**Background**

People who train at home want an abdominal exercise machine that gives a guided knee-to-chest movement and does not fill the room. The user kneels on a moving support, rests the forearms, holds two handles and draws the knees up along a sloping track. The machine is sold through general sports shops at a low price, so cost weighs heavily in every choice.

**Goals**

- Carry a 100 kg user, with no permanent bending at 1.5 times that load. A user getting on may put the whole knee load on one side.
- Let effort follow the user's own weight. Give at least six levels, the hardest at least 1.3 times the easiest, changed without tools.
- Give the knees at least 400 mm of smooth travel, with a soft stop at each end, even if the user lets go.
- Stay upright when a user leans on the handles with 200 N, at every setting.
- Show repetitions and time from a small battery.

**Constraints**

- In use: at most 1,450 mm long, 530 mm wide and 1,100 mm high.
- Folded: at most 300 mm thick, and it must stay folded while carried.
- Mass: at most 11 kg, so that one person can move it.
- Used indoors on carpet or smooth floors, with sweat and dust.
- Volume: 30,000 a year.
- The maker is a tube and sheet-metal shop with its own welding, painting and plastics moulding. It has no way of drawing straight sleeving round a bent tube. Its paint is baked, so anything that heat harms must be fitted afterwards.

**Design reasoning**

**1. What the user does to the machine**

I take 100 kg as 1,000 N: 700 N on the knees and 300 N on the elbows. The worst floor is a smooth one, because the feet can then only push straight up and the frame must resist spreading by itself. A second case puts all 700 N on one knee, about 115 mm from the middle.

**2. Gravity sets the effort**

The knees ride up a slope and body weight brings them back. A 60 kg load on a 49 degree slope pulls with 60 × 9.81 × sin 49° = 444 N. A return spring would add the same force for a light user as for a heavy one, and would need adjusting, so there is none.

**3. One flat rail**

The rail is 50 × 30 × 1.5 mm steel tube, laid flat. At the shallow angle with the longest leg and the knees at the top, the rear foot carries about 550 N of the user's weight. Over 0.53 m that makes 290 N m, and the machine's own weight adds about 10 N m. The section modulus is about 2,250 mm³, so the stress is 133 MPa, or 200 MPa at 1.5 times the load. S235 yields at 235 MPa.

- Two parallel 25 × 1.5 mm tubes weigh the same but have only 1,230 mm³ between them. They would reach 244 MPa at the rated load.
- The same rail set on edge is stronger, but its track is only 30 mm wide. One knee would then load a bearing with about 2.2 kN, near its static limit of 2.36 kN.

The lower wall is in tension, so it has no holes between the rear foot and the hinge. The end stops' nuts stand on welded plates outside it.

**4. Eight settings from two pins**

A telescopic leg props up the head. It has four holes at 58 mm pitch, and it locks at 71 or 95 degrees to the rail. The slopes run from about 33 to 49 degrees, and the pull changes by sin 49° / sin 33.2° = 1.38. Two of the eight nearly coincide, which leaves seven levels. A fifth hole, for a shorter leg, would give nine levels and a ratio of 1.47, but there the machine would tip too easily (section 12).

Four lengths at the 71 degree angle alone would give four levels and a ratio of 1.18, which fails both targets. The hinge needs a lock for folding anyway, so the second angle costs one more hole in each cheek. A third hole, at 3 degrees, holds the leg folded.

**5. The hinge is the hard-worked spot**

At the shallow angle the front foot pushes up with about 490 N, the machine's own weight included, 0.515 m ahead of the pivot, which makes 252 N m. The angle pin sits 35 mm from the pivot, so it takes 7.2 kN.

- Pin, 8 mm in double shear: 7,200 / (2 × 50.3) = 72 MPa.
- Cheeks, 3 mm thick: 7,200 / (2 × 8 × 3) = 150 MPa in the holes.
- Upper leg, 50 × 25 × 2 mm flat oval tube: about 135 MPa at the pin.

Steel bushes through the upper leg spread the pin and pivot loads. They are 50.6 mm long in a 51.2 mm gap, so the cheeks keep them in. If the pin is left out, the leg opens 2 degrees past the shallow hole and rests on a bar between the cheeks.

The lower leg is 60 × 30 × 1 mm. A PA6 sleeve in its mouth and an acetal glide on the upper leg keep steel off paint, and they meet before the legs can part.

**6. A carriage that cannot lift or twist off**

Two flanged rollers run on top of the rail, 160 mm apart. A third runs 0.8 mm below it and stops tipping. Plain plastic slides with a friction coefficient of 0.2 would add roughly 90 to 120 N of drag under 700 N.

Each acetal roller has two 6001 bearings. One knee alone hangs 115 mm out, beyond the rail's edge, so the carriage tilts and pulls the lower roller up against the far side. On the shallowest slope 586 N acts square to the rail, and the roller takes 586 × (115 − 21) / 42 = 1.31 kN. About 1.4 kN of load falls on one of its bearings, or 2.1 kN at 1.5 times the load, which is under the 2.36 kN limit.

Each axle bolt clamps the chassis onto a 60.5 mm sleeve in a 61 mm gap, so tightening it does not squeeze the bearings.

**7. Soft ends to the travel**

The lower roller meets rubber at both ends of a 470 mm stroke. The bottom one works harder: the empty 2.7 kg carriage, let go at the top, brings 2.7 × 9.81 × 0.47 × sin 49° = 9.4 J, so its nose reaches 40 mm from the screw. The top one reaches 22 mm. I estimate that the bottom rubber gives about 15 mm; this is to be tested. A 100 kg user who lets go while kneeling brings 700 × 0.47 × sin 49° = 248 J, or 16.5 kN on average over those 15 mm. Longer rubber is not enough: with the 70 mm of travel that can be spared, its force would still rise to about 2 × 248 / 0.085 = 5.8 kN, and the lower roller's two bearings stand 2 × 2.36 = 4.7 kN. The carriage must get a brake that holds its way down to 0.5 m/s, which leaves the rubber ½ × 74 × 0.5² + 74 × 9.81 × 0.015 × sin 49° = 17 J, carriage included, or 1.2 kN on average. What kind of brake it is and where it sits are still to be worked out: at 0.5 m/s it must hold back 74 × 9.81 × sin 49° = 548 N, and it must leave the way up free.

**8. Where the body touches**

- Knees: two U-shaped loops of 25 × 1.5 mm tube under 69 mm foam. An M8 screw holds down the end of each leg, which a knee would otherwise lift.
- Elbows: a 460 mm bar with two 76 mm foam rolls. All 300 N on one roll gives 300 × 0.157 = 47 N m at the nearer screw hole. The hole leaves a modulus of about 350 mm³, so the stress is about 135 MPa.
- Hands: a handlebar with four bends of 55 mm radius, so one bending die serves them all.

**9. Counting**

A magnet on the carriage passes 5 mm above a reed switch in the rail, once up and once down. The lead runs inside the rail to a counter with a coin cell. The rollers have a waist that clears the switch by 1.3 − 0.9 = 0.4 mm.

**10. Making it at 30,000 a year**

- *Rail, legs, feet, elbow bar, sockets:* stock tube, sawn and drilled in jigs; hole saws cut the welded joints.
- *Handlebar and knee loops:* bent by CNC, with straight lengths left for the clamps.
- *Brackets and chassis:* progressive dies, one thickness each. The hinge holes are punched small and drilled in line after welding, because both cheeks must share the pin.
- *Frame, carriage and lower leg:* MIG welded, then powder coated with threads and close holes plugged.
- *Covers, counter shells, key:* moulded ABS with even walls and draft.
- *Rollers:* moulded acetal, cored from both ends.
- *Foam on bends:* moulded to the bent shape, since the shop cannot draw straight sleeving round a bend. The moulded foam must still get past the bends when it is fitted, and a way to do that has to be worked out.
- *End stops:* pressed rubber.
- *Lock pins and pivot bolt:* cold headed and zinc plated.
- *Bought:* bearings, bolts, nuts, screws, ball plungers, magnet, reed switch, display, key switch and cell.

**11. Order of assembly**

1. Weld and coat the frame, carriage and lower leg.
2. Draw the lead through the rail and snap in the switch.
3. Fit the foams and tube plugs. Bolt on the elbow bar, then fit the head cover.
4. Press the bearings into the rollers, and add sleeves and spacers. Screw the magnet's holder into the chassis and bolt in two rollers, then add the knee loops and cover.
5. Set the carriage on the rail and fit the third roller from below. Screw on the end stops.
6. Bolt on the rear foot.
7. Drop the glide into the lower leg and snap in the sleeve. Push the upper leg down onto the glide and draw it out. Press in the bushes last, because they do not pass the sleeve.
8. Bolt the leg into the hinge and insert both pins.
9. Build the counter, screw it on and join the lead.

**12. Check against the brief**

- **100 kg, and 1.5 times that:** to be tested. The sums hold for the steel, with at most 1.5 × 150 = 225 MPa (in the cheeks' holes) against 235 MPa, but the rail and hinge have little to spare at the shallow angle. The edge of the leg's glide bears up to about 26 MPa, and 39 MPa at 1.5 times the load. PP yields at about 33 MPa and could dent, so the glide is moulded in acetal, which yields at about 65 MPa.
- **Effort:** met without tools; seven levels where six are asked, and a ratio of 1.38 where 1.3 is.
- **Travel:** met, 470 mm against at least 400 mm.
- **Soft stops:** missed if the user lets go while kneeling; otherwise to be tested.
- **200 N on the handles:** met at all eight settings, by estimate. The worst is the steep angle with the shortest leg. With a fifth hole, for a still shorter leg, the grips would overhang the front foot by about 230 mm, and an estimated 165 N would tip the empty machine. With four holes the overhang is at most about 167 mm, so tipping takes at least 165 × 230 / 167 = 227 N. The margin is small, so the instructions still say to kneel first.
- **Size in use:** met; about 1,290 mm long at the longest setting (limit 1,450), 474 mm wide (530) and 973 mm high at the highest (1,100).
- **Folded:** met as drawn, about 250 mm thick of the 300 mm allowed, and pinned.
- **Mass:** 9.4 kg without the brake. The limit is 11 kg, so the brake must weigh no more than 1.6 kg. The 1.5 mm wall of the knee loops costs 250 g over a 1 mm wall.
- **Counter:** to be tested.
- **Floors and sweat:** the sums take the smooth floor, which is the worst; the feet's grip on both floors and the finish's resistance to sweat are to be tested.
- **Low price:** not costed. Parts, tools and machine hours for 30,000 a year, brake included, must be worked out before release.

Other weak spots: the locked leg has about 1 degree of play. The screws across tubes must stay at 5 N m, or they crush the tube. Only the bearings' own seals can keep out sweat and dust, so they are ordered sealed, as 6001-2RS. The carriage cover and the leg's glide should be proved on the first sample.

The model that follows still has a carriage without a brake. This must be put right before it is released.

design.py (build123d, millimetres) builds the pieces and their assembly, and ends with product, the parts list, where each made piece names the folder of its shop programs. Its other words: bodies: what moves as one, the first standing still; joins: how the copies of a body hold; joints: a tree, each at 0 in the pose drawn; after: joints that move first; holds_by: the pair that keeps a setting, or hand, or load; lifted: off the floor for this move; stops: copies that meet at the end of a range; couples: gears, screws, belts and cables; cables: drawn only; order: each copy with the way it comes from, and how far; show: about six seconds of the product at work; comes_out: pulls right out; along: threaded on before the wire is fixed; carries: the load of its use; yearly: how many are made in a year; spec: the ratings, loads, sizes and flows of such a product; turn: leaves its place by turning. Part 1 of 2:

FILE: design.py
"""Folding abdominal trainer: a knee carriage rolls up a sloping rail that a telescopic leg props up."""
from functools import cache
from math import cos, radians, sin, tan

from build123d import *


# Rail: x runs up it from the rear foot's axis, y toward the near side, z square to its top
SLOPE = 49
RAIL_W, RAIL_H, RAIL_WALL, RAIL_R = 50, 30, 1.5, 4
SENSOR_X, SENSOR_D, SENSOR_L = 427, 10, 14
GROMMET_AT, GROMMET_D = (924, 13), 10  # the sensor's plug passes both holes
HEAD_SCREW_X, DRIVER_HOLE = 932, 10
PLATE, BRACKET_T, THICK_PLATE = 2.5, 3, 4
M8_HOLE, CLOSE_HOLE, PIN_HOLE, VENT_D = 9, 8.2, 8.3, 5
COLLAR_HOLE, WELD_NUT_H = 10.5, 6.5  # weld nut DIN 929 M8: the hole for its collar, and its height
WASHER_T, CURVED_T = 1.6, 1.5
SCREW_HOLE, SCREW_PILOT, SMALL_HOLE, SMALL_PILOT = 4.5, 3.4, 3.2, 2.3  # for tapping screws 4.2 and 2.9
SLEEVE_D, SLEEVE_EDGE, BUSH_HOLE = 11.95, 0.4, 11.9  # the axles' sleeves and the leg's bushes

# Feet
FOOT_D, REAR_FOOT_WALL, FRONT_FOOT_WALL, REAR_FOOT_L, FRONT_FOOT_L = 38, 1.2, 1, 444, 316
CAP_D, CAP_L, CAP_END, CAP_RIBS, CAP_BORE = 46, 30, 3, 18, 37
SADDLE_L, SADDLE_ARC, SADDLE_CORNER, FOOT_BOLT_Y = 148, 116, 6, 61.5
SADDLE_R = FOOT_D / 2 + PLATE
NECK_HOLE = 8.5  # square, for the neck of a carriage bolt DIN 603 M8

# Leg: x runs down it from the pivot. Its angles are taken from the rail: folded, steep, shallow
PIVOT_X, PIVOT_Z, LOCK_R = 894, -58, 35
FOLDED, STEEP, SHALLOW = 3, 71, 95
HINGE_GAP, BUSH_L, CHEEK_FRONT = 51.2, 50.6, 21
STOP_ANGLE, STOP_AT, STOP_H, STOP_T = 97, 37, 25, 8
PIVOT_L, PIVOT_SHANK = 70, 59.5  # the plain shank runs through both cheeks
CHEEK = [(-48, -RAIL_H / 2, 0), (-48, -90, 35), (CHEEK_FRONT, -113, 8), (CHEEK_FRONT, -RAIL_H / 2, 0)]  # x from the pivot, z, corner radius
UPPER_W, UPPER_H, UPPER_WALL, UPPER_TOP, UPPER_END = 50, 25, 2, -20, 400
LOWER_W, LOWER_H, LOWER_WALL, LOWER_TOP = 60, 30, 1, 305
HEIGHT_PIN_X, HEIGHT_PITCH, HEIGHTS, HEIGHT_HOLE = 330, 58, 4, 8.5
SLEEVE_L, COLLAR_H, LUG_X, LUG_HOLE, LUG_H = 32, 4, 11, 6, 1.2
GLIDE_L, GLIDE_FLANGE, GLIDE_LUG_X, GLIDE_LUG_HOLE, GLIDE_LUG_H, TONGUE_W = 25, 3, 18, 8, 1.6, 10
PIN_D, PIN_L, PIN_BURIED, BALL_AT, PLUNGER_D, PLUNGER_L, BALL_PROUD = 8, 68, 24, 62.5, 4, 5, 1
KNOB_D, KNOB_AT, NECK_D = 25, 20, 15
FOLD_RANGE, HEIGHT_RANGE = [-70, STOP_ANGLE - STEEP], [-255.3, UPPER_END - LOWER_TOP - SLEEVE_L]  # from stop to stop, with the carriage at rest
LEG_L = (PIVOT_X * sin(radians(SLOPE)) + PIVOT_Z * cos(radians(SLOPE))) / sin(radians(SLOPE + STEEP))

# Handlebar and elbow rests
TUBE_D, BAR_WALL = 25, 1.5
BAR_X, ELBOW_DROP, BAR_BOLT_Y = 954, 33, 16
SEAT_GAP, SEAT_WEB, SEAT_RIM, SEAT_ENDS, SEAT_WRAP = 53, 22, 5, (-16, 51), 60  # the elbow bar's bracket
BAR_HALF, BAR_ARM, BAR_DROP, BAR_SPLAY, BAR_R = 99, 267, 24.5, 7, 55
BAR_TIP = (136, -62, 8)  # from the arm's end
GRIP_D, GRIP_ARM = 35, 150
ELBOW_L, ROLL_D, ROLL_L, ROLL_EDGE = 460, 76, 114, 11
FOAM_BORE = 22  # drawn as it is before the tube stretches it
PLUG_D, PLUG_DOME, PLUG_L = 30, 7, 18
HEAD_HALF, HEAD_WALL, HEAD_TOP, HEAD_RIM = 34, 2.2, 28, -16
HEAD_REAR, HEAD_FRONT, HEAD_NOSE = (852, 47), (968, 42), 1004  # where the top falls away, and how steeply

# Carriage: x from its middle, y and z as on the rail
CARRIAGE_X, LOOP_X, LOOP_Y, KNEE_FOAM_D = 215, 80, 103, 69
COVER_HALF, COVER_WALL, COVER_END_R, COVER_TOP, COVER_CROWN_R, COVER_RIM = 46, 2.5, 39, 125, 364, -12
SCOOP, SCOOP_Z, WELL_Y, WELL_D = [(0, 19, 0), (55, 26, 40), (93, 67, 0), (0, 67, 0)], 138, 34.5, 10  # the knee's scoop: radius, y, corner
CHASSIS_GAP, CHASSIS_TOP, CHASSIS_T = 61, 62, 2
CHASSIS = [(-97, CHASSIS_TOP, 0), (-97, 16, 12), (-14, -50, 20), (14, -50, 20), (97, 16, 12), (97, CHASSIS_TOP, 0)]
CHASSIS_WINDOWS = [(-38, 24, 36), (0, 14, 32), (38, 24, 36)]  # x, z, d; they save weight
SOCKET_D, SOCKET_WALL, SOCKET_L = 28, 1.2, 84
LOOP_WALL, LOOP_SCREW_Y, LOOP_END, SOCKET_WINDOW = 1.5, 14, 1, 18  # a screw through the socket's window holds down the end that a knee would lift
STRAP_L, STRAP_W, STRAP_T = 81, 22, 2
TREAD_D, WAIST_D, FLANGE_D, ROLLER_L, ROLLER_X, ROLLER_PLAY = 36, 33.4, 50, 59, 80, 0.8
BEARING_BORE, BEARING_D, BEARING_W = 12, 28, 8  # ball bearing 6001
SHOULDER_Z, SEAT_D = 14, 27.9  # each bearing lies under a tread
AXLE_SLEEVE_L, SPACER_D, SPACER_WALL, SIDE_SPACER_L = 60.5, 16, 1.5, 8  # the bolt draws the walls onto the sleeve, and leaves the bearings free
MAGNET_X, MAGNET_Z, MAGNET_D, MAGNET_H = -28, 21, 10, 4
BUFFER_D, BUFFER_H, BUFFER_NOSE, TOP_BUFFER_X = 24, 25, 22, 724  # nose: from the screw toward the carriage
REST_BUFFER_W, REST_BUFFER_NOSE = 36, 40
BUFFER_SLEEVE_D, BUFFER_SLEEVE_WALL, BUFFER_FLOOR = 12, 1.5, 7.5
NUT_POCKET, BUFFER_NUT_TOP = (21, 17), THICK_PLATE + WELD_NUT_H  # across, at the plate and at the nut's top, where the sleeve stands
BUFFER_PLATE_L = RAIL_W - 2 * RAIL_R
SOCKET_Z = CHASSIS_TOP + SOCKET_D / 2
LOOP_Z = CHASSIS_TOP + SOCKET_WALL + TUBE_D / 2
FOAM_START, LOOP_HOLE, HOLDER_L = COVER_HALF + 0.5, TUBE_D + 1.5, CHASSIS_TOP - CHASSIS_T - MAGNET_Z
ROLLER_Z = (RAIL_H + TREAD_D) / 2
AXLES = [(-ROLLER_X, ROLLER_Z), (ROLLER_X, ROLLER_Z), (0, -ROLLER_Z - ROLLER_PLAY)]
BUFFERS = [CARRIAGE_X - TREAD_D / 2 - REST_BUFFER_NOSE, TOP_BUFFER_X]
STROKE = TOP_BUFFER_X - BUFFER_NOSE - WAIST_D / 2 - CARRIAGE_X

# Counter: x up its face from the display's middle, z from its back
TAB_Z, TAB_DROP = -17, 20
COUNTER_REACH, COUNTER_H, COUNTER_SEAM, COUNTER_CROWN_R, SHELL_WALL = 130, 28, 11, 900, 2.2
COUNTER_SIDE = [(64, 24), (32, 43), (-30, 37), (-100, 20)]
WINDOW, GLASS, GLASS_Z, LCD_ROW, LCD_PINS, LCD_PITCH = (25, 27), (32, 34, 2.8), 22.5, 17.5, 6, 2.54
KEY_X, KEY_RADII, KEY_FLANGE, KEY_SEAT, KEY_PLAY, KEY_TRAVEL, SWITCH_H = -54, (19, 13.5), 2, 22, 0.5, 0.25, 7
BOARD_Z, BOARD_T, BOARD_SIDE = 12, 1.6, [(44, 23), (30, 29), (-30, 29), (-62, 21)]
BOARD_SCREWS = [(x, side * y) for x, y in ((21, 24), (-36, 22)) for side in (1, -1)]
SHELL_SCREWS, TAB_SCREWS = [(53, 0), (-90, 0)], [(-76, 0), (-12, 0)]
CELL_X, CELL_HOLE, DOOR, DOOR_SCREW_Y = 30, 26, (30, 46, 1.5), 18  # coin cell CR2032
HOOK_W, HOOK_L, HOOK_SLOT, RETAINER = 10, 3.5, 12, (5.6, 0.8)  # the door's hook, and the room for its screw's retaining washer
INLET_AT, LEAD_AT, LEAD_PITCH = (-45, 21), (-50, 13), 3.6
KEY_STEM, KEY_LOW = BOARD_Z + BOARD_T + SWITCH_H, KEY_SEAT - KEY_PLAY - 1.4

UP = (Align.CENTER, Align.CENTER, Align.MIN)
DOWN = (Align.CENTER, Align.CENTER, Align.MAX)
SIDES = (1, -1)
ALONG, UNDER, UPRIGHT = Rot(0, 90, 0), Rot(180, 0, 0), Rot(90, 0, 0)  # z turned along x; z turned down; y turned up


def rounded_polygon(corners):
    """A face through corners (x, y, radius)."""
    with BuildSketch() as outline:
        Polygon(*[corner[:2] for corner in corners], align=None)
        for x, y, radius in corners:
            if radius:
                fillet(outline.vertices().sort_by_distance((x, y))[0], radius)
    return outline.sketch


def turned(profile):
    """A solid about z from corners (r, z)."""
    with BuildPart() as solid:
        with BuildSketch(Plane.XZ):
            Polygon(*profile, align=None)
        revolve(axis=Axis.Z)
    return solid.part


def pilot(d, depth):
    """The cored hole for a tapping screw, from its mouth up z."""
    return turned([(0, 0), (d / 2 + depth / 200, 0), (d / 2 - depth / 200, depth), (0, depth)])


def tube(d, wall, length, holes=()):
    """A round tube along y, with holes (y, d, depth) drilled up from below."""
    with BuildPart() as piece:
        with BuildSketch(Plane.XZ):
            Circle(d / 2)
            Circle(d / 2 - wall, mode=Mode.SUBTRACT)
        extrude(amount=length / 2, both=True)
        for y, hole, depth in holes:
            with Locations((0, y, -d / 2)):
                Cylinder(hole / 2, depth, align=UP, mode=Mode.SUBTRACT)
    return piece.part


def sleeve(length):
    """A ground tube along y that fits an M8 shank closely."""
    with BuildPart() as piece:
        add(tube(SLEEVE_D, (SLEEVE_D - CLOSE_HOLE) / 2, length))
        chamfer(piece.edges().filter_by(GeomType.CIRCLE).group_by(SortBy.RADIUS)[-1], SLEEVE_EDGE)
    return piece.part


def bent_tube(path, d, bore):
    with BuildPart() as piece:
        with BuildSketch(Plane(path @ 0, z_dir=path % 0)):
            Circle(d / 2)
            Circle(bore / 2, mode=Mode.SUBTRACT)
        sweep(path=path)
    return piece.part


def oval_tube(w, h, wall, start, end):
    with BuildPart() as piece:
        with BuildSketch(Plane.YZ.offset(start)):
            SlotOverall(w, h)
            SlotOverall(w - 2 * wall, h - 2 * wall, mode=Mode.SUBTRACT)
        extrude(amount=end - start)
    return piece.part


def channel(gap, t, side, holes):
    """A U of plate, open downward; side is its outline from y, holes (x, z, d) go through both walls."""
    top = side[0][1]
    with BuildPart() as piece:
        with BuildSketch(Plane.YZ):
            with Locations((0, top - 100)):
                RectangleRounded(gap + 2 * t, 200, 2 * t)
                RectangleRounded(gap, 200 - 2 * t, t, mode=Mode.SUBTRACT)
        extrude(amount=150, both=True)
        with BuildSketch(Plane.XZ):
            add(rounded_polygon(side))
            for x, z, d in holes:
                with Locations((x, z)):
                    Circle(d / 2, mode=Mode.SUBTRACT)
        extrude(amount=gap, both=True, mode=Mode.INTERSECT)
    return piece.part


# ---- Frame

def make_rail():
    with BuildPart() as rail:
        with BuildSketch(Plane.YZ):
            RectangleRounded(RAIL_W, RAIL_H, RAIL_R)
            RectangleRounded(RAIL_W - 2 * RAIL_WALL, RAIL_H - 2 * RAIL_WALL, RAIL_R - RAIL_WALL, mode=Mode.SUBTRACT)
        extrude(amount=BAR_X)
        with BuildSketch(Plane.XZ):
            Circle(SADDLE_R)
            with Locations((BAR_X, 0)):  # the handlebar is welded in here
                Circle(TUBE_D / 2)
        extrude(amount=RAIL_W, both=True, mode=Mode.SUBTRACT)
        for x, y, d, side in RAIL_HOLES:
            with Locations((x, y)):
                Cylinder(d / 2, RAIL_H, align=UP if side > 0 else DOWN, mode=Mode.SUBTRACT)
    return rail.part


RAIL_HOLES = [  # x, y, d, top or bottom wall
    (SENSOR_X, 0, SENSOR_D, 1), (HEAD_SCREW_X, 0, SMALL_HOLE, 1), (HEAD_SCREW_X, 0, DRIVER_HOLE, -1), (*GROMMET_AT, GROMMET_D, -1)]


def make_saddle():
    with BuildPart() as saddle:
        with BuildSketch(Plane.XZ):
            Circle(SADDLE_R)
            Circle(FOOT_D / 2, mode=Mode.SUBTRACT)
            reach = (50 * sin(radians(SADDLE_ARC / 2)), 50 * cos(radians(SADDLE_ARC / 2)))
            Polygon((0, 0), reach, (-reach[0], reach[1]), align=None, mode=Mode.INTERSECT)
        extrude(amount=SADDLE_L / 2, both=True)
        with BuildSketch():
            RectangleRounded(2 * SADDLE_R * sin(radians(SADDLE_ARC / 2)) + 0.2, SADDLE_L, SADDLE_CORNER)
        extrude(amount=FOOT_D, mode=Mode.INTERSECT)
        with Locations(*[(0, s * FOOT_BOLT_Y) for s in SIDES]):
            Hole(M8_HOLE / 2)
    return saddle.part


HINGE_HOLES = [(0, PIVOT_Z, CLOSE_HOLE), *[(-LOCK_R * cos(radians(a)), PIVOT_Z - LOCK_R * sin(radians(a)), PIN_HOLE) for a in (FOLDED, STEEP, SHALLOW)]]


def make_hinge_bracket():
    with BuildPart() as bracket:
        add(channel(HINGE_GAP, BRACKET_T, CHEEK, HINGE_HOLES))
        Hole(M8_HOLE / 2)  # the die's pilot hole
    return bracket.part


def make_leg_stop():  # the leg lies flat against it if the pin is left out
    with BuildPart() as stop:
        Box(STOP_H, HINGE_GAP, STOP_T)
    return stop.part


def make_buffer_plate():  # takes a buffer's blow to the rail's side walls; its nut stands outside, so the rail's wall stays whole
    with BuildPart() as plate:
        with BuildSketch():
            RectangleRounded(BUFFER_D, BUFFER_PLATE_L, 2)
            Circle(COLLAR_HOLE / 2, mode=Mode.SUBTRACT)
        extrude(amount=THICK_PLATE)
    return plate.part


def make_rear_foot():
    with BuildPart() as foot:
        add(tube(FOOT_D, REAR_FOOT_WALL, REAR_FOOT_L))
        with Locations(*[(0, s * FOOT_BOLT_Y) for s in SIDES]):
            Box(NECK_HOLE, NECK_HOLE, 2 * FOOT_D, mode=Mode.SUBTRACT)
    return foot.part


def make_foot_cap():
    with BuildPart() as cap:
        with BuildSketch(Plane.XY.offset(CAP_END - CAP_L)):
            Circle(CAP_D / 2)
            with PolarLocations(CAP_D / 2, CAP_RIBS, start_angle=180 / CAP_RIBS):
                Circle(1.1, mode=Mode.SUBTRACT)
        extrude(amount=CAP_L - 1, taper=0.5)
        with BuildSketch(Plane.XY.offset(CAP_END - 1)):
            Circle(CAP_D / 2 - 1.6)
        extrude(amount=1, taper=30)
        Cylinder(CAP_BORE / 2, CAP_L, align=DOWN, mode=Mode.SUBTRACT)
        with BuildSketch(Plane.XY.offset(CAP_END)):
            for radius in (16, 11.5, 7.5, 4):
                Circle(radius + 0.5)
                Circle(radius - 0.5, mode=Mode.SUBTRACT)
        extrude(amount=0.4)
    return cap.part


# ---- Leg

BUSHES = [0, LOCK_R]
UPPER_HOLES = [*[(x, BUSH_HOLE) for x in BUSHES], *[(HEIGHT_PIN_X - k * HEIGHT_PITCH, HEIGHT_HOLE) for k in range(HEIGHTS)]]


def make_upper_leg():
    with BuildPart() as leg:
        add(oval_tube(UPPER_W, UPPER_H, UPPER_WALL, UPPER_TOP, UPPER_END))
        for x, d in UPPER_HOLES:
            with Locations(Plane.XZ * Pos(x, 0)):
                Hole(d / 2)
        with Locations((UPPER_END - GLIDE_LUG_X, 0)):  # for the glide's lugs
            Hole(GLIDE_LUG_HOLE / 2)
    return leg.part


def make_leg_bush():  # for the pivot bolt and the angle pin; pressed into the coated leg and shut in by the cheeks
    return sleeve(BUSH_L)


def make_lower_leg():
    with BuildPart() as leg:
        add(oval_tube(LOWER_W, LOWER_H, LOWER_WALL, LOWER_TOP, LEG_L))
        with Locations(Plane.XZ * Pos(HEIGHT_PIN_X, 0)):
            Hole(PIN_HOLE / 2)
        with Locations(Plane.XZ * Pos(LEG_L, 0)):
            Hole(FOOT_D / 2)
        with Locations((LOWER_TOP + LUG_X, 0)):
            Hole(LUG_HOLE / 2)
    return leg.part


def make_front_foot():
    return tube(FOOT_D, FRONT_FOOT_WALL, FRONT_FOOT_L, [(0, VENT_D, FOOT_D / 2)])  # the vent drains the leg


BORE_W, BORE_H = LOWER_W - 2 * LOWER_WALL, LOWER_H - 2 * LOWER_WALL
GLIDE_W, GLIDE_H = UPPER_W - 2 * UPPER_WALL, UPPER_H - 2 * UPPER_WALL


def lugs(bore, hole, height):
    """Two lugs that snap into a tube's holes: ramped toward +z, square behind."""
    r, root = hole / 2 - 0.2, bore / 2
    with BuildPart() as pair:
        with BuildSketch(Plane.YZ):
            Polygon((root - 0.4, -r), (root + height, -r), (root + height, 1.5 - r), (root, r), (root - 0.4, r), align=None)
            mirror(about=Plane.YZ)
        extrude(amount=hole, both=True)
        Cylinder(r, 2 * bore, rotation=(90, 0, 0), mode=Mode.INTERSECT)
    return pair.part


def sleeve_bore():
    with BuildPart() as bore:
        with BuildSketch(Plane.XY.offset(-COLLAR_H)):
            SlotOverall(UPPER_W + 1.4, UPPER_H + 1.4)
        extrude(amount=COLLAR_H + SLEEVE_L, taper=0.5)
    return bore.part


def make_guide_sleeve():
    with BuildPart() as sleeve:
        with BuildSketch():
            SlotOverall(LOWER_W + 1, LOWER_H + 1)
        extrude(amount=-COLLAR_H, taper=2)
        fillet(sleeve.edges().group_by(Axis.Z)[0], 1.5)
        with BuildSketch():
            SlotOverall(BORE_W, BORE_H)
        extrude(amount=SLEEVE_L, taper=0.5)
        add(Pos(0, 0, LUG_X) * lugs(BORE_H, LUG_HOLE, LUG_H))  # once the upper leg is in, the wall behind them can't give way
        add(sleeve_bore(), mode=Mode.SUBTRACT)
        with BuildSketch(Plane.YZ):  # slots for the pin
            Polygon((-5, 17), (5, 17), (6, SLEEVE_L), (-6, SLEEVE_L), align=None)
        extrude(amount=LOWER_W / 2, both=True, mode=Mode.SUBTRACT)
    return sleeve.part


def make_leg_glide():
    with BuildPart() as glide:
        with BuildSketch():
            SlotOverall(BORE_W - 0.5, BORE_H - 0.5)
            with Locations(*[(0, s * (BORE_H / 2 + 3)) for s in SIDES]):  # clears the tube's seam
                Circle(4, mode=Mode.SUBTRACT)
        extrude(amount=GLIDE_FLANGE)
        with BuildSketch():
            SlotOverall(GLIDE_W, GLIDE_H)
        extrude(amount=-GLIDE_L, taper=0.6)
        chamfer(glide.edges().group_by(Axis.Z)[0], 0.8)
        add(Pos(0, 0, -GLIDE_LUG_X) * UNDER * lugs(GLIDE_H, GLIDE_LUG_HOLE, GLIDE_LUG_H))
        with BuildSketch(Plane.XY.offset(-GLIDE_L)):
            SlotOverall(GLIDE_W - 4, GLIDE_H - 4)
        extrude(amount=GLIDE_L, taper=0.5, mode=Mode.SUBTRACT)
        with BuildSketch(Plane.XZ):  # each lug stands on a tongue
            with Locations(*[(s * (TONGUE_W / 2 + 1), -GLIDE_L) for s in SIDES]):
                SlotOverall(2 * (GLIDE_L - 3), 2, rotation=90)
        extrude(amount=GLIDE_H, both=True, mode=Mode.SUBTRACT)
    return glide.part


PIN_PROFILE = [(0, PIN_BURIED), (5.5, PIN_BURIED - 2), (5.5, PIN_BURIED - 4), (PIN_D / 2, PIN_BURIED - 5), (PIN_D / 2, 1.5 - PIN_L), (PIN_D / 2 - 1, -PIN_L), (0, -PIN_L)]
PLUNGER_SEAT = [(0, 0), (PLUNGER_D / 2, 0), (PLUNGER_D / 2, -PLUNGER_L), (1.8, -PLUNGER_L), (1.8, -PLUNGER_L - 0.5), (0, -PLUNGER_L - 1.6)]  # the plunger stops on the step


def make_pivot_bolt():  # class 8.8
    return make_hex_bolt(PIVOT_L)


def make_lock_pin():
    with BuildPart() as pin:
        add(turned(PIN_PROFILE))
        add(Pos(PIN_D / 2, 0, -BALL_AT) * ALONG * turned(PLUNGER_SEAT), mode=Mode.SUBTRACT)
    return pin.part


def make_knob():
    with BuildPart() as knob:
        with BuildSketch(Plane.XZ):
            Circle(KNOB_D / 2)
            Polygon((0, -KNOB_AT), (PIN_D / 2 + 0.5, -KNOB_AT), (NECK_D / 2, 0.3 - KNOB_AT), (NECK_D / 2, 0), (0, 0), align=None)
            split(bisect_by=Plane.YZ)
        revolve(axis=Axis.Z)
        add(Pos(0, 0, -KNOB_AT) * turned(PIN_PROFILE), mode=Mode.SUBTRACT)
    return knob.part

# ---- Head

def bar_corners(side):
    """The corners of one half of the handlebar, from the middle outward."""
    root = Vector(0, BAR_HALF, 0)
    knee = root + Vector(BAR_ARM, 0, 0).rotate(Axis.Z, BAR_SPLAY).rotate(Axis.Y, BAR_DROP)
    return [Vector(p.X, side * p.Y, p.Z) for p in (root, knee, knee + BAR_TIP)]


BAR_CORNERS = bar_corners(-1)[::-1] + bar_corners(1)


def grip_plane(side):
    root, knee, tip = bar_corners(side)
    return Plane(knee, x_dir=knee - root, z_dir=(knee - root).cross(tip - knee))


GRIP_PATH = FilletPolyline((-GRIP_ARM, 0), (0, 0), grip_plane(1).to_local_coords(BAR_CORNERS[-1]), radius=BAR_R).wire()


@cache
def make_handlebar():
    return bent_tube(FilletPolyline(*BAR_CORNERS, radius=BAR_R).wire(), TUBE_D, TUBE_D - 2 * BAR_WALL)

def tube_seat(x):
    """The corners of a notch in the bracket's flange that fits a tube."""
    apex = TUBE_D / 2 / cos(radians(SEAT_WRAP))
    half = (apex - SEAT_RIM) / tan(radians(SEAT_WRAP))
    return [(x - half, SEAT_RIM, 1.5), (x, apex, TUBE_D / 2), (x + half, SEAT_RIM, 1.5)]


SEAT_SIDE = [(SEAT_ENDS[0], SEAT_WEB, 0), (SEAT_ENDS[0], SEAT_RIM, 1.5), *tube_seat(0), *tube_seat(ELBOW_DROP), (SEAT_ENDS[1], SEAT_RIM, 1.5), (SEAT_ENDS[1], SEAT_WEB, 0)]


def make_elbow_bracket():  # one pair of notches is welded to the handlebar, the other cradles the elbow bar
    with BuildPart() as bracket:
        add(channel(SEAT_GAP, BRACKET_T, SEAT_SIDE, []))
        Hole(VENT_D / 2)  # the die's pilot hole
        with Locations(*[(ELBOW_DROP, s * BAR_BOLT_Y) for s in SIDES]):
            Hole(COLLAR_HOLE / 2)
    return bracket.part


@cache
def make_grip():
    return bent_tube(GRIP_PATH, GRIP_D, FOAM_BORE)


def make_elbow_bar():
    return tube(TUBE_D, BAR_WALL, ELBOW_L, [(s * BAR_BOLT_Y, M8_HOLE, TUBE_D) for s in SIDES])


def make_elbow_roll():
    with BuildPart() as roll:
        Cylinder(ROLL_D / 2, ROLL_L, align=DOWN)
        fillet(roll.edges().filter_by(GeomType.CIRCLE), ROLL_EDGE)
        Hole(FOAM_BORE / 2)
    return roll.part


@cache
def make_tube_plug():
    r = TUBE_D / 2 - BAR_WALL
    with BuildPart() as plug:
        with BuildSketch(Plane.XZ):
            with BuildLine():
                Polyline((PLUG_D / 2, 1), (PLUG_D / 2, 0), (r + 0.45, 0), (r + 0.25, 2 - PLUG_L), (r - 0.6, -PLUG_L), (r - 2.3, -PLUG_L), (r - 2.6, 2.2))
                TangentArc((0, PLUG_DOME - 2.5), (r - 2.6, 2.2), tangent=(1, 0))
                Line((0, PLUG_DOME - 2.5), (0, PLUG_DOME))
                TangentArc((0, PLUG_DOME), (PLUG_D / 2, 1), tangent=(1, 0))
            make_face()
        revolve(axis=Axis.Z)
    return plug.part


@cache
def head_body(inset):
    """The head cover's form, or with an inset the room in it; x from the handlebar."""
    low, top = HEAD_RIM - 5, HEAD_TOP - inset
    (rear, rear_fall), (front, front_fall) = HEAD_REAR, HEAD_FRONT
    rear, front = rear - BAR_X + inset * tan(radians(rear_fall / 2)), front - BAR_X - inset * tan(radians(front_fall / 2))
    nose, half = HEAD_NOSE - BAR_X - inset, HEAD_HALF - inset
    with BuildPart() as body:
        with BuildSketch(Plane.XZ):
            add(rounded_polygon([(rear - (top - low) / tan(radians(rear_fall)), low, 0), (nose + 1, low, 0),
                                 (nose, top - (nose - front) * tan(radians(front_fall)), 10 - inset), (front, top, 14 - inset), (rear, top, 26 - inset)]))
        extrude(amount=2 * half, both=True)
        with BuildSketch(Plane.YZ):
            Polygon((-half - 1, low), (half + 1, low), (half - 1, HEAD_TOP), (1 - half, HEAD_TOP), align=None)
        extrude(amount=200, both=True, mode=Mode.INTERSECT)
        flanks = body.faces().filter_by(lambda f: abs(f.normal_at().Y) > 0.9)
        fillet([e for f in flanks for e in f.edges() if e.center().Z > low + 1], 5 - inset)
    return body.part


def head_openings():
    """All that lies under the head cover's rim, with the notches for the rail and the handlebar."""
    rear = HEAD_REAR[0] - BAR_X
    with BuildPart() as openings:
        with BuildSketch(Plane.XZ):
            Polygon((rear - 100, -100), (150, -100), (150, HEAD_RIM), (rear - 20, HEAD_RIM), (rear - 33, -4), (rear - 100, -4), align=None)
            Polygon((-TUBE_D / 2 - 2, HEAD_RIM), (TUBE_D / 2 + 2, HEAD_RIM), (TUBE_D / 2 + 0.5, 0), (-TUBE_D / 2 - 0.5, 0), align=None)
            Circle(TUBE_D / 2 + 0.5)
        extrude(amount=100, both=True)
        with BuildSketch(Plane.YZ.offset(rear)):
            half, top = RAIL_W / 2 + 0.3, RAIL_H / 2 + 0.3
            add(rounded_polygon([(-half - 2, HEAD_RIM, 0), (half + 2, HEAD_RIM, 0), (half, top, RAIL_R), (-half, top, RAIL_R)]))
        extrude(amount=-100)
    return openings.part


def make_head_cover():
    with BuildPart() as cover:
        add(head_body(0))
        add(head_body(HEAD_WALL), mode=Mode.SUBTRACT)
        add(head_openings(), mode=Mode.SUBTRACT)
        with Locations((HEAD_SCREW_X - BAR_X, 0, RAIL_H / 2)):  # screw boss
            Cone(2.9, 3, HEAD_TOP - RAIL_H / 2 - 1, align=UP)
            add(pilot(SMALL_PILOT, HEAD_TOP - RAIL_H / 2 - HEAD_WALL), mode=Mode.SUBTRACT)
    return cover.part


# ---- Carriage

CHASSIS_HOLES = [(x, z, CLOSE_HOLE) for x, z in AXLES] + CHASSIS_WINDOWS
LOOP_SCREWS = [(a * LOOP_X, b * LOOP_SCREW_Y) for a in SIDES for b in SIDES]


def make_chassis():
    with BuildPart() as chassis:
        add(channel(CHASSIS_GAP, CHASSIS_T, CHASSIS, CHASSIS_HOLES))
        with Locations((MAGNET_X, 0)):
            Hole(SCREW_HOLE / 2)
        with Locations(*LOOP_SCREWS):
            Hole(COLLAR_HOLE / 2)
    return chassis.part


def make_socket():
    with BuildPart() as socket:
        add(tube(SOCKET_D, SOCKET_WALL, SOCKET_L))
        with Locations(*[(0, s * LOOP_SCREW_Y) for s in SIDES]):
            Hole(M8_HOLE / 2)
            Cylinder(SOCKET_WINDOW / 2, SOCKET_D, align=UP, mode=Mode.SUBTRACT)
    return socket.part


def make_cover_strap():
    with BuildPart() as strap:
        with BuildSketch():
            RectangleRounded(STRAP_W, STRAP_L, 4)
            with Locations(*[(0, s * WELL_Y) for s in SIDES]):
                Circle(SCREW_PILOT / 2, mode=Mode.SUBTRACT)
        extrude(amount=STRAP_T)
    return strap.part


def loop_path(start):
    with BuildLine() as path:
        Line((LOOP_X, start), (LOOP_X, LOOP_Y))
        CenterArc((0, LOOP_Y), LOOP_X, 0, 180)
        Line((-LOOP_X, LOOP_Y), (-LOOP_X, start))
    return path.wire()


@cache
def make_knee_loop():
    path = loop_path(LOOP_END)
    with BuildPart() as loop:
        add(bent_tube(path, TUBE_D, TUBE_D - 2 * LOOP_WALL))
        with Locations(*[(s * LOOP_X, LOOP_SCREW_Y) for s in SIDES]):
            Hole(M8_HOLE / 2)
    return loop.part


@cache
def make_knee_foam():
    return bent_tube(loop_path(FOAM_START), KNEE_FOAM_D, FOAM_BORE)


@cache
def cover_body(inset):
    """The carriage cover's form, or with an inset the room in it."""
    end, half, lean = LOOP_X + COVER_END_R - inset, COVER_HALF - inset, 100 * tan(radians(1.5))
    low, high = SOCKET_Z - 100, SOCKET_Z + 100
    with BuildPart() as body:
        with BuildSketch(Plane.XZ) as side:
            Polygon((-end - lean, low), (end + lean, low), (end - lean, high), (lean - end, high), align=None)
            with Locations((0, COVER_TOP - COVER_CROWN_R)):
                Circle(COVER_CROWN_R - inset, mode=Mode.INTERSECT)
            fillet(side.vertices().group_by(Axis.Y)[-1], COVER_END_R - inset)
        extrude(amount=2 * half, both=True)
        with BuildSketch(Plane.YZ):
            Polygon((-half - lean, low), (half + lean, low), (half - lean, high), (lean - half, high), align=None)
        extrude(amount=2 * end, both=True, mode=Mode.INTERSECT)
        flanks = body.faces().filter_by(lambda f: abs(f.normal_at().Y) > 0.9)
        fillet([e for f in flanks for e in f.edges() if e.center().Z > low + 1], 6 - inset)
        with BuildSketch(Plane((0, 0, SCOOP_Z), x_dir=(0, 0, 1), z_dir=(1, 0, 0))):
            add(rounded_polygon(SCOOP))
            if inset:
                offset(amount=inset, kind=Kind.INTERSECTION)
                split(bisect_by=Plane.YZ)
            mirror(about=Plane.XZ)
        revolve(axis=Axis((0, 0, SCOOP_Z), (0, 1, 0)), mode=Mode.SUBTRACT)
        fillet(body.edges(Select.NEW), 5.5 - inset)
    return body.part


def cover_openings():
    """All that lies under the carriage cover's rim, which rises toward the ends, leaves a lip over the rail and is notched for the loops."""
    with BuildPart() as openings:
        with BuildSketch(Plane.XZ):
            add(rounded_polygon([(-200, -100, 0), (200, -100, 0), (200, 32, 0), (123, 32, 0), (100, COVER_RIM, 30), (-100, COVER_RIM, 30), (-123, 32, 0), (-200, 32, 0)]))
        extrude(amount=100, both=True)
        with BuildSketch(Plane.YZ):
            Polygon((-RAIL_W / 2, RAIL_H / 2 + 3), (RAIL_W / 2, RAIL_H / 2 + 3), (38, 33), (-38, 33), align=None)
        extrude(amount=200, both=True, mode=Mode.SUBTRACT)
        with BuildSketch(Plane.XZ):
            with Locations(*[(s * LOOP_X, LOOP_Z) for s in SIDES]):
                Circle(LOOP_HOLE / 2)
                Polygon((-LOOP_HOLE / 2 - 5.5, -100), (LOOP_HOLE / 2 + 5.5, -100), (LOOP_HOLE / 2, 0), (-LOOP_HOLE / 2, 0), align=None)
        extrude(amount=100, both=True)
    return openings.part


def cover_wells():
    with BuildPart() as wells:
        with Locations(*[(0, s * WELL_Y, CHASSIS_TOP + STRAP_T + COVER_WALL) for s in SIDES]):
            Cone(WELL_D / 2 - 0.3, WELL_D / 2 + 0.5, 40, align=UP)
    return wells.part


def make_carriage_cover():
    with BuildPart() as cover:
        add(cover_body(0))
        with BuildPart(mode=Mode.SUBTRACT):
            add(cover_body(COVER_WALL))
            with Locations(*[(0, s * WELL_Y, CHASSIS_TOP + STRAP_T) for s in SIDES]):
                Cone(WELL_D / 2 + 1.7, WELL_D / 2 + 2.5, 40, align=UP, mode=Mode.SUBTRACT)
        add([cover_openings(), cover_wells()], mode=Mode.SUBTRACT)
        with Locations(*[(0, s * WELL_Y) for s in SIDES]):
            Hole(SCREW_HOLE / 2)
    return cover.part


SEAT_END = SHOULDER_Z + BEARING_W
ROLLER_BORE = [(12.6, 0), (12.8, SHOULDER_Z), (SEAT_D / 2, SHOULDER_Z), (SEAT_D / 2, SEAT_END), (14.4, SEAT_END + 1), (15, ROLLER_L / 2)]


def make_roller():  # the waist clears the sensor
    tread = [(FLANGE_D / 2, ROLLER_L / 2 - 0.2), (FLANGE_D / 2, RAIL_W / 2 + 0.8), (TREAD_D / 2, RAIL_W / 2 + 0.3), (TREAD_D / 2, 9), (WAIST_D / 2, 7.5), (WAIST_D / 2, 0)]
    with BuildPart() as roller:
        add(turned(ROLLER_BORE + tread))
        mirror(about=Plane.XY)
    return roller.part


def make_axle_sleeve():  # it runs through both bearings and both spacers
    return sleeve(AXLE_SLEEVE_L)


def make_side_spacer():
    return tube(SPACER_D, SPACER_WALL, SIDE_SPACER_L)


def make_magnet_holder():
    h, seat = HOLDER_L, MAGNET_D / 2 + 0.15
    return turned([(seat, 0), (7, 0), (4.2, h), (SCREW_PILOT / 2 - 0.05, h), (SCREW_PILOT / 2 + 0.06, h - 12), (2.6, h - 14), (4.3, MAGNET_H), (seat - 0.05, MAGNET_H)])


def buffer(nose, width, corner):
    """A block of rubber under the rail. Its nose, along +x, steps over the plate's edge, which backs it and keeps it from turning."""
    with BuildPart() as block:
        with BuildSketch():
            with Locations(((nose - BUFFER_D / 2) / 2, 0)):
                RectangleRounded(nose + BUFFER_D / 2, width, corner)
        extrude(amount=BUFFER_H)
        fillet(block.edges().group_by(Axis.Z)[-1], 3)
        Box(BUFFER_D + 0.4, BUFFER_PLATE_L, THICK_PLATE, align=UP, mode=Mode.SUBTRACT)
        with Locations((0, 0, THICK_PLATE)):  # room for the nut and its welds
            Cone(NUT_POCKET[0] / 2, NUT_POCKET[1] / 2, WELD_NUT_H, align=UP, mode=Mode.SUBTRACT)
        with Locations((0, 0, BUFFER_H)):
            CounterBoreHole(BUFFER_SLEEVE_D / 2 - 0.3, 15 / 2, BUFFER_H - BUFFER_NUT_TOP - BUFFER_FLOOR)
    return block.part


def make_buffer():
    return buffer(BUFFER_NOSE, BUFFER_D, BUFFER_D / 2 - 0.5)


def make_rest_buffer():
    return buffer(REST_BUFFER_NOSE, REST_BUFFER_W, 6)


def make_buffer_sleeve():
    return tube(BUFFER_SLEEVE_D, BUFFER_SLEEVE_WALL, BUFFER_FLOOR)


# ---- Counter

TAB_SIDE = [(THICK_PLATE * tan(radians(TAB_DROP)), 23, 2), (24, 16, 5), (COUNTER_REACH, 8, 5)]
TAB_OUTLINE = [(x, -y, r) for x, y, r in TAB_SIDE] + TAB_SIDE[::-1]


def make_counter_tab():  # it also stiffens the elbow bracket's web
    with BuildPart() as tab:
        with BuildSketch():
            add(rounded_polygon(TAB_OUTLINE))
            with Locations(*[(COUNTER_REACH + x, y) for x, y in TAB_SCREWS]):
                Circle(SCREW_HOLE / 2, mode=Mode.SUBTRACT)
        extrude(amount=-THICK_PLATE)
    return tab.part


@cache
def counter_outline(inset):
    nose, shoulder, flank, tail = COUNTER_SIDE
    with BuildSketch() as outline:
        with BuildLine():
            Polyline((nose[0], 0), nose, shoulder)
            ThreePointArc(shoulder, flank, tail)
            Line(tail, (tail[0], 0))
            mirror(about=Plane.XZ)
        make_face()
        fillet(outline.vertices().filter_by_position(Axis.X, shoulder[0] - 1, shoulder[0] + 1), 50)
        fillet(outline.vertices().filter_by(lambda v: abs(v.Y) > 1 and not tail[0] + 1 < v.X < nose[0] - 1), 12)
        if inset:
            offset(amount=-inset)
    return outline.sketch


@cache
def counter_body(inset, side):
    """The counter's form above (1) or below (-1) its seam, or with an inset the room in it."""
    with BuildPart() as body:
        with BuildSketch(Plane.XY.offset(COUNTER_SEAM)):
            add(counter_outline(inset))
        extrude(amount=COUNTER_H - COUNTER_SEAM + 1 if side > 0 else COUNTER_SEAM - inset, dir=(0, 0, side), taper=3)
        if side > 0:
            with Locations(Plane.XZ * Pos(0, COUNTER_H - COUNTER_CROWN_R)):
                Cylinder(COUNTER_CROWN_R - inset, 100, mode=Mode.INTERSECT)
        fillet(body.faces().sort_by(Axis.Z)[-1 if side > 0 else 0].edges(), 4.5 - inset)
    return body.part


def counter_windows():
    with BuildPart() as windows:
        with BuildSketch(Plane.XY.offset(GLASS_Z + GLASS[2])):
            RectangleRounded(*WINDOW, 1.5)
        extrude(amount=5, taper=-10)
        with BuildSketch(Plane.XY.offset(KEY_SEAT)):
            with Locations((KEY_X, 0)):
                Ellipse(KEY_RADII[0] + 0.3, KEY_RADII[1] + 0.3)
        with BuildSketch(Plane.XY.offset(COUNTER_H)):
            with Locations((KEY_X, 0)):
                Ellipse(KEY_RADII[0] + 0.45, KEY_RADII[1] + 0.45)
        loft()
    return windows.part


def make_counter_top():
    with BuildPart() as shell:
        add(counter_body(0, 1))
        with BuildPart(mode=Mode.SUBTRACT):
            add(counter_body(SHELL_WALL, 1))
            with BuildSketch(Plane.XY.offset(KEY_SEAT)):  # the key's seat
                with Locations((KEY_X, 0)):
                    Ellipse(KEY_RADII[0] + 1.8, KEY_RADII[1] + 1.8)
            with BuildSketch(Plane.XY.offset(COUNTER_H)):
                with Locations((KEY_X, 0)):
                    Ellipse(KEY_RADII[0] + 2, KEY_RADII[1] + 2)
            loft(mode=Mode.SUBTRACT)
            with BuildSketch(Plane.XY.offset(COUNTER_SEAM)):  # rebate for the back's lip
                add(counter_outline(SHELL_WALL - 1.15))
            extrude(amount=1.8, taper=1)
            with Locations(*TOP_BOSSES):
                Cone(2.9, 3.2, 18, align=UP, mode=Mode.SUBTRACT)
        for x, y, z in TOP_BOSSES:
            add(Pos(x, y, z) * pilot(SMALL_PILOT, COUNTER_H - x * x / COUNTER_CROWN_R / 2 - SHELL_WALL - z), mode=Mode.SUBTRACT)
        add(counter_windows(), mode=Mode.SUBTRACT)
    return shell.part


TOP_BOSSES = [(*at, COUNTER_SEAM) for at in SHELL_SCREWS] + [(*at, BOARD_Z + BOARD_T) for at in BOARD_SCREWS]
DOOR_SCREWS = [(CELL_X, DOOR_SCREW_Y)]


def counter_recesses():
    """What the back shows from behind: the door's recess and the screws' wells."""
    with BuildPart() as recesses:
        with BuildSketch():
            with Locations((CELL_X, 0)):
                RectangleRounded(DOOR[0] + 0.6, DOOR[1] + 0.6, 4.3)
        extrude(amount=DOOR[2], taper=2)
        with Locations(*DOOR_SCREWS):
            Cylinder(RETAINER[0] / 2, DOOR[2] + RETAINER[1], align=UP)
        with Locations(*SHELL_SCREWS):
            Cone(3.3, 3.1, COUNTER_SEAM - SHELL_WALL, align=UP)
    return recesses.part


def make_counter_back():
    with BuildPart() as shell:
        add(counter_body(0, -1))
        with BuildPart(mode=Mode.SUBTRACT):
            add(counter_body(SHELL_WALL, -1))
            with BuildSketch(Plane.XZ):  # a rib across at each of the tab's screws
                with Locations(*TAB_SCREWS):
                    Trapezoid(1.4, 9.5, 89.4, align=(Align.CENTER, Align.MIN))
            extrude(amount=50, both=True, mode=Mode.SUBTRACT)
        with BuildSketch(Plane.XY.offset(COUNTER_SEAM)):  # the lip that sets the top in line
            add(counter_outline(SHELL_WALL - 1))
            add(counter_outline(SHELL_WALL), mode=Mode.SUBTRACT)
        extrude(amount=1.5)
        with BuildSketch(Plane.XY.offset(1)):
            with Locations((CELL_X, 0)):
                RectangleRounded(DOOR[0] + 4, DOOR[1] + 4, 6)
        extrude(amount=DOOR[2] + SHELL_WALL - 1, taper=2)
        for places, radius in ((SHELL_SCREWS, 4.7), (TAB_SCREWS, 4.2), (DOOR_SCREWS, 2.9)):
            with Locations(*[(*at, 1) for at in places]):
                Cone(radius + 0.2, radius, COUNTER_SEAM - 1, align=UP)
        add(counter_recesses(), mode=Mode.SUBTRACT)
        for places, d in ((SHELL_SCREWS, SMALL_HOLE), ([(CELL_X, 0)], CELL_HOLE)):
            with Locations(*places):
                Hole(d / 2)
        with Locations((CELL_X, -DOOR[1] / 4)):  # for the door's hook, and a fingernail under the cell
            Box(HOOK_SLOT, DOOR[1] / 2 + 0.4, COUNTER_SEAM, align=UP, mode=Mode.SUBTRACT)
        with Locations((*INLET_AT, SHELL_WALL)):  # thinned to the grommet's groove
            CounterBoreHole(GROMMET_D / 2, GROMMET_D / 2 + 1.5, SHELL_WALL - RAIL_WALL)
        for places, d in ((TAB_SCREWS, SCREW_PILOT), (DOOR_SCREWS, SMALL_PILOT)):
            with Locations(*[Pos(*at, COUNTER_SEAM) * UNDER for at in places]):
                add(pilot(d, COUNTER_SEAM), mode=Mode.SUBTRACT)
    return shell.part


def make_cell_door():
    with BuildPart() as door:
        with BuildSketch():
            RectangleRounded(*DOOR[:2], 4)
        extrude(amount=DOOR[2], taper=2)
        with BuildSketch(Plane.YZ):
            with Locations((-DOOR[1] / 2, 0)):
                t, low = DOOR[2], DOOR[2] + SHELL_WALL + 0.1
                Polygon((0.1, 1), (t + 0.3, 1), (t + 0.2, low + t), (-HOOK_L, low + t), (-HOOK_L, low), (0.2, low), align=None)
        extrude(amount=HOOK_W / 2, both=True)
        with Locations((0, DOOR_SCREW_Y)):
            Hole(SMALL_HOLE / 2)
    return door.part


def make_key():
    a, b = KEY_RADII
    low, top = KEY_LOW, COUNTER_H + 0.5
    with BuildPart() as key:
        for z, less in ((KEY_SEAT - KEY_PLAY, 0), (top, 0.15)):
            with BuildSketch(Plane.XY.offset(z)):
                Ellipse(a - less, b - less)
        loft()
        fillet(key.edges().sort_by(Axis.Z)[-1], 1.5)
        with BuildSketch(Plane.XY.offset(low)):  # flange
            Ellipse(a + KEY_FLANGE, b + KEY_FLANGE)
        extrude(amount=KEY_SEAT - KEY_PLAY - low)
        for z, less in ((low, 1.6), (top - 1.8, 1.8)):
            with BuildSketch(Plane.XY.offset(z)):
                Ellipse(a - less, b - less)
        loft(mode=Mode.SUBTRACT)
        with Locations((0, 0, KEY_STEM)):
            Cone(1.3, 1.5, top - KEY_STEM - 1, align=UP)
    return key.part


BOARD_OUTLINE = [(x, -y) for x, y in BOARD_SIDE[::-1]] + BOARD_SIDE
LCD_HOLES = [((k - (LCD_PINS - 1) / 2) * LCD_PITCH, s * LCD_ROW) for s in SIDES for k in range(LCD_PINS)]

def make_board():  # its small parts, the cell and the cell's holder stand in the layout and are not drawn
    with BuildPart() as board:
        with BuildSketch():
            Polygon(*BOARD_OUTLINE, align=None)
            with Locations(*BOARD_SCREWS):
                Circle(SMALL_HOLE / 2, mode=Mode.SUBTRACT)
            with Locations(*LCD_HOLES):
                Circle(0.45, mode=Mode.SUBTRACT)
            with Locations(*[(LEAD_AT[0], LEAD_AT[1] + s * LEAD_PITCH / 2) for s in SIDES]):
                Circle(0.4, mode=Mode.SUBTRACT)
        extrude(amount=BOARD_T)
    return board.part


# ---- Bought parts

def make_display():
    with BuildPart() as display:
        with Locations((0, 0, GLASS_Z)):
            Box(*GLASS, align=UP)
        with Locations(*[(*at, BOARD_Z - 1) for at in LCD_HOLES]):
            Cylinder(0.35, GLASS_Z - BOARD_Z + 3, align=UP)
        with Locations(*[(*at, GLASS_Z) for at in LCD_HOLES]):
            Box(1.2, 2, GLASS[2], align=UP)
    return display.part

def make_key_switch():
    return turned([(0, 0), (3, 0), (3, 3.5), (1.8, 3.5), (1.8, 3 - KEY_TRAVEL), (0, 3 - KEY_TRAVEL)])


def make_switch_plunger():
    return turned([(0, 3), (1.75, 3), (1.75, SWITCH_H), (0, SWITCH_H)])


def make_reed_sensor():
    r, barb = SENSOR_D / 2 - 0.1, -RAIL_WALL - 0.1
    return turned([(0, 0.4), (1.5, 0.4), (1.5, 0.9), (5.5, 0.9), (6.5, 0), (r, 0), (r, barb), (r + 0.4, barb), (r, barb - 3), (r, -SENSOR_L), (0, -SENSOR_L)])


def make_grommet():
    r = GROMMET_D / 2
    return turned([(1.35, -RAIL_WALL - 1.5), (r + 0.8, -RAIL_WALL - 1.5), (r + 0.8, -RAIL_WALL), (r, -RAIL_WALL), (r, 0), (r + 1.5, 0), (r + 1.5, 2), (1.35, 2)])


def make_lead_connector():  # it hangs on its two leads; plug and socket are drawn mated, as one
    with BuildPart() as connector:
        Box(7, 6, 22)
        with Locations((0, 0, -4)):
            Box(9, 8, 10)
        with Locations((4.5, 0, 2)):
            Box(2, 3, 14)
    return connector.part


def make_ball_plunger():
    r = PLUNGER_D / 2 + 0.02
    return turned([(0, -PLUNGER_L), (r, -PLUNGER_L), (r, -0.6), (1.48, -0.2), (1.55, -0.6), (1.55, -3), (0, -3)])


def make_detent_ball():
    with BuildPart() as ball:
        with Locations((0, 0, BALL_PROUD - 1.5)):
            Sphere(1.5)
    return ball.part


def ring(bore, d, h):
    return turned([(bore / 2, 0), (d / 2, 0), (d / 2, h), (bore / 2, h)])


@cache
def hexagon(h, flats=13):
    """A hexagon on z = 0, with its corners chamfered."""
    with BuildPart() as prism:
        with BuildSketch():
            RegularPolygon(flats / 2, 6, major_radius=False)
        extrude(amount=h)
        add(turned([(0, 0), (flats / 2, 0), (flats / 2 + 1.3, 1), (flats / 2 + 1.3, h - 1), (flats / 2, h), (0, h)]), mode=Mode.INTERSECT)
    return prism.part


@cache
def make_hex_bolt(length):
    with BuildPart() as bolt:
        add(hexagon(5.3))
        Cylinder(4, length, align=DOWN)
        chamfer(bolt.edges().sort_by(Axis.Z)[0], 0.6)
    return bolt.part


def make_carriage_bolt(length):
    with BuildPart() as bolt:
        with BuildSketch(Plane.XZ):
            with BuildLine():
                Polyline((0, 4.4), (0, -length), (3.4, -length), (4, 0.6 - length), (4, 0), (10, 0), (10, 0.6))
                TangentArc((0, 4.4), (10, 0.6), tangent=(1, 0))
            make_face()
        revolve(axis=Axis.Z)
        Box(8.1, 8.1, 5, align=DOWN)
    return bolt.part


@cache
def make_button_screw(length):
    with BuildPart() as screw:
        add(turned([(0, -length), (3.4, -length), (4, 0.6 - length), (4, 0), (7, 0), (7, 0.7), (6.3, 1.8), (4.8, 3.3), (2.9, 4.4), (0, 4.4)]))
        with BuildSketch(Plane.XY.offset(4.4)):
            RegularPolygon(2.5, 6, major_radius=False)
        extrude(amount=-3, mode=Mode.SUBTRACT)
    return screw.part


def make_tapping_screw(d, length=9.5):
    with BuildPart() as screw:
        add(turned([(0, -length), (0.1 * d, -length), (d / 2, 0.8 * d - length), (d / 2, 0), (0.95 * d, 0), (0.95 * d, 0.48 * d), (0.62 * d, 0.83 * d), (0, 0.83 * d)]))
        with Locations(*[Pos(0, 0, 0.83 * d) * Rot(0, 0, a) for a in (0, 90)]):
            Box(d, 0.2 * d, 0.5 * d, align=DOWN, mode=Mode.SUBTRACT)
    return screw.part


def make_lock_nut():
    with BuildPart() as nut:
        add([hexagon(6.8), turned([(0, 6.8), (6.1, 6.8), (5.2, 9.2), (0, 9.2)])])
        Hole(4)
    return nut.part


def make_dome_nut():
    with BuildPart() as nut:
        Cylinder(6.15, 16, align=UP)
        fillet(nut.edges().sort_by(Axis.Z)[-1], 6)
        add(hexagon(6.4))
        Cylinder(4, 9.6, align=UP, mode=Mode.SUBTRACT)
    return nut.part


@cache
def make_weld_nut():
    with BuildPart() as nut:
        add(hexagon(WELD_NUT_H, 14))
        Cylinder(COLLAR_HOLE / 2 - 0.05, 0.9, align=DOWN)
        Hole(4)
    return nut.part


def make_curved_washer(radius):
    with BuildPart() as washer:
        with BuildSketch(Plane.XZ):
            with Locations((0, -radius)):
                Circle(radius + CURVED_T)
                Circle(radius, mode=Mode.SUBTRACT)
        extrude(amount=10, both=True)
        Cylinder(8.5, radius, mode=Mode.INTERSECT)
        Hole(4.2)
    return washer.part


# ---- Places

RAIL = Plane((0, 0, CAP_D / 2), x_dir=(-cos(radians(SLOPE)), 0, sin(radians(SLOPE))), z_dir=(sin(radians(SLOPE)), 0, cos(radians(SLOPE)))).location
LEG, SPLAYED = [RAIL * Pos(PIVOT_X, 0, PIVOT_Z) * Rot(0, 180 - angle, 0) for angle in (STEEP, STOP_ANGLE)]
CARRIAGE = RAIL * Pos(CARRIAGE_X, 0)
HEAD = RAIL * Pos(BAR_X, 0)
TAB = HEAD * Pos(SEAT_WEB, 0, TAB_Z) * Rot(0, TAB_DROP, 0)
ELBOW = HEAD * ALONG * Pos(ELBOW_DROP, 0)
COUNTER = TAB * Pos(COUNTER_REACH, 0)
SADDLE = RAIL * ALONG
FEET = [(Pos(RAIL.position), REAR_FOOT_L), (Pos((LEG * Pos(LEG_L, 0)).position), FRONT_FOOT_L)]
ROLLERS = [CARRIAGE * Pos(x, 0, z) for x, z in AXLES]


def across(y, side):
    """A place y out from the middle, its z pointing out to that side."""
    return Pos(0, side * y) * Rot(-90 * side, 0, 0)


LOCKS, PIN_OUT = ("angle", "height"), PIN_L + 10
BAR_TIPS = [Plane(tip, z_dir=tip - knee).location for _, knee, tip in map(bar_corners, SIDES)]
HINGE_HALF = HINGE_GAP / 2 + BRACKET_T
PINS = [LEG * Pos(LOCK_R, 0) * across(HINGE_HALF, 1), LEG * Pos(HEIGHT_PIN_X, 0) * across(LOWER_W / 2, -1)]
BALLS = [pin * Pos(PIN_D / 2, 0, -BALL_AT) * ALONG for pin in PINS]
HOOK = COUNTER * Pos(CELL_X, -DOOR[1] / 2)
CONNECTOR = Plane((-731, 0, 683), x_dir=(0.6, 0, 0.8), z_dir=(-0.8, 0, 0.6)).location

if __name__ == "__main__":
    cap, plug, roller = make_foot_cap(), make_tube_plug(), make_roller()
    washer, tube_washer, lock_nut = ring(8.4, 16, WASHER_T), make_curved_washer(TUBE_D / 2), make_lock_nut()
    screw, long_screw, small_screw = make_tapping_screw(4.2), make_tapping_screw(4.2, 13), make_tapping_screw(2.9)
    bearing_seats = [axle * across(SHOULDER_Z, s) for axle in ROLLERS for s in SIDES]
    buffer_seats = [RAIL * Pos(x, 0, -RAIL_H / 2) * UNDER for x in BUFFERS]
    elbow_seats = [ELBOW * Pos(0, s * BAR_BOLT_Y, -TUBE_D / 2) * UNDER for s in SIDES]
    loop_seats = [CARRIAGE * Pos(*at, LOOP_Z + TUBE_D / 2) for at in LOOP_SCREWS]
    loops = [CARRIAGE * Pos(0, 0, LOOP_Z) * Rot(0, 0, a) for a in (0, 180)]
    assembly = Compound(children=[
        RAIL * make_rail(),  # Rail-1
        SADDLE * make_saddle(),  # Saddle-1
        RAIL * Pos(PIVOT_X, 0) * make_hinge_bracket(),  # Hinge bracket-1
        SPLAYED * Pos(STOP_AT, 0, (UPPER_H + STOP_T) / 2) * make_leg_stop(),  # Leg stop-1
        HEAD * ALONG * make_elbow_bracket(),  # Elbow bracket-1
        *[ELBOW * Pos(0, s * BAR_BOLT_Y, SEAT_WEB) * make_weld_nut() for s in SIDES],  # Weld nut
        *[seat * make_buffer_plate() for seat in buffer_seats],  # Buffer plate
        *[seat * Pos(0, 0, THICK_PLATE) * make_weld_nut() for seat in buffer_seats],  # Weld nut
        SADDLE * make_rear_foot(),  # Rear foot-1
        *[SADDLE * Pos(0, s * FOOT_BOLT_Y, -FOOT_D / 2) * UNDER * make_carriage_bolt(50) for s in SIDES],  # Foot bolt
        *[SADDLE * Pos(0, s * FOOT_BOLT_Y, SADDLE_R) * make_curved_washer(SADDLE_R) for s in SIDES],  # Foot washer
        *[SADDLE * Pos(0, s * FOOT_BOLT_Y, SADDLE_R + CURVED_T) * make_dome_nut() for s in SIDES],  # Dome nut
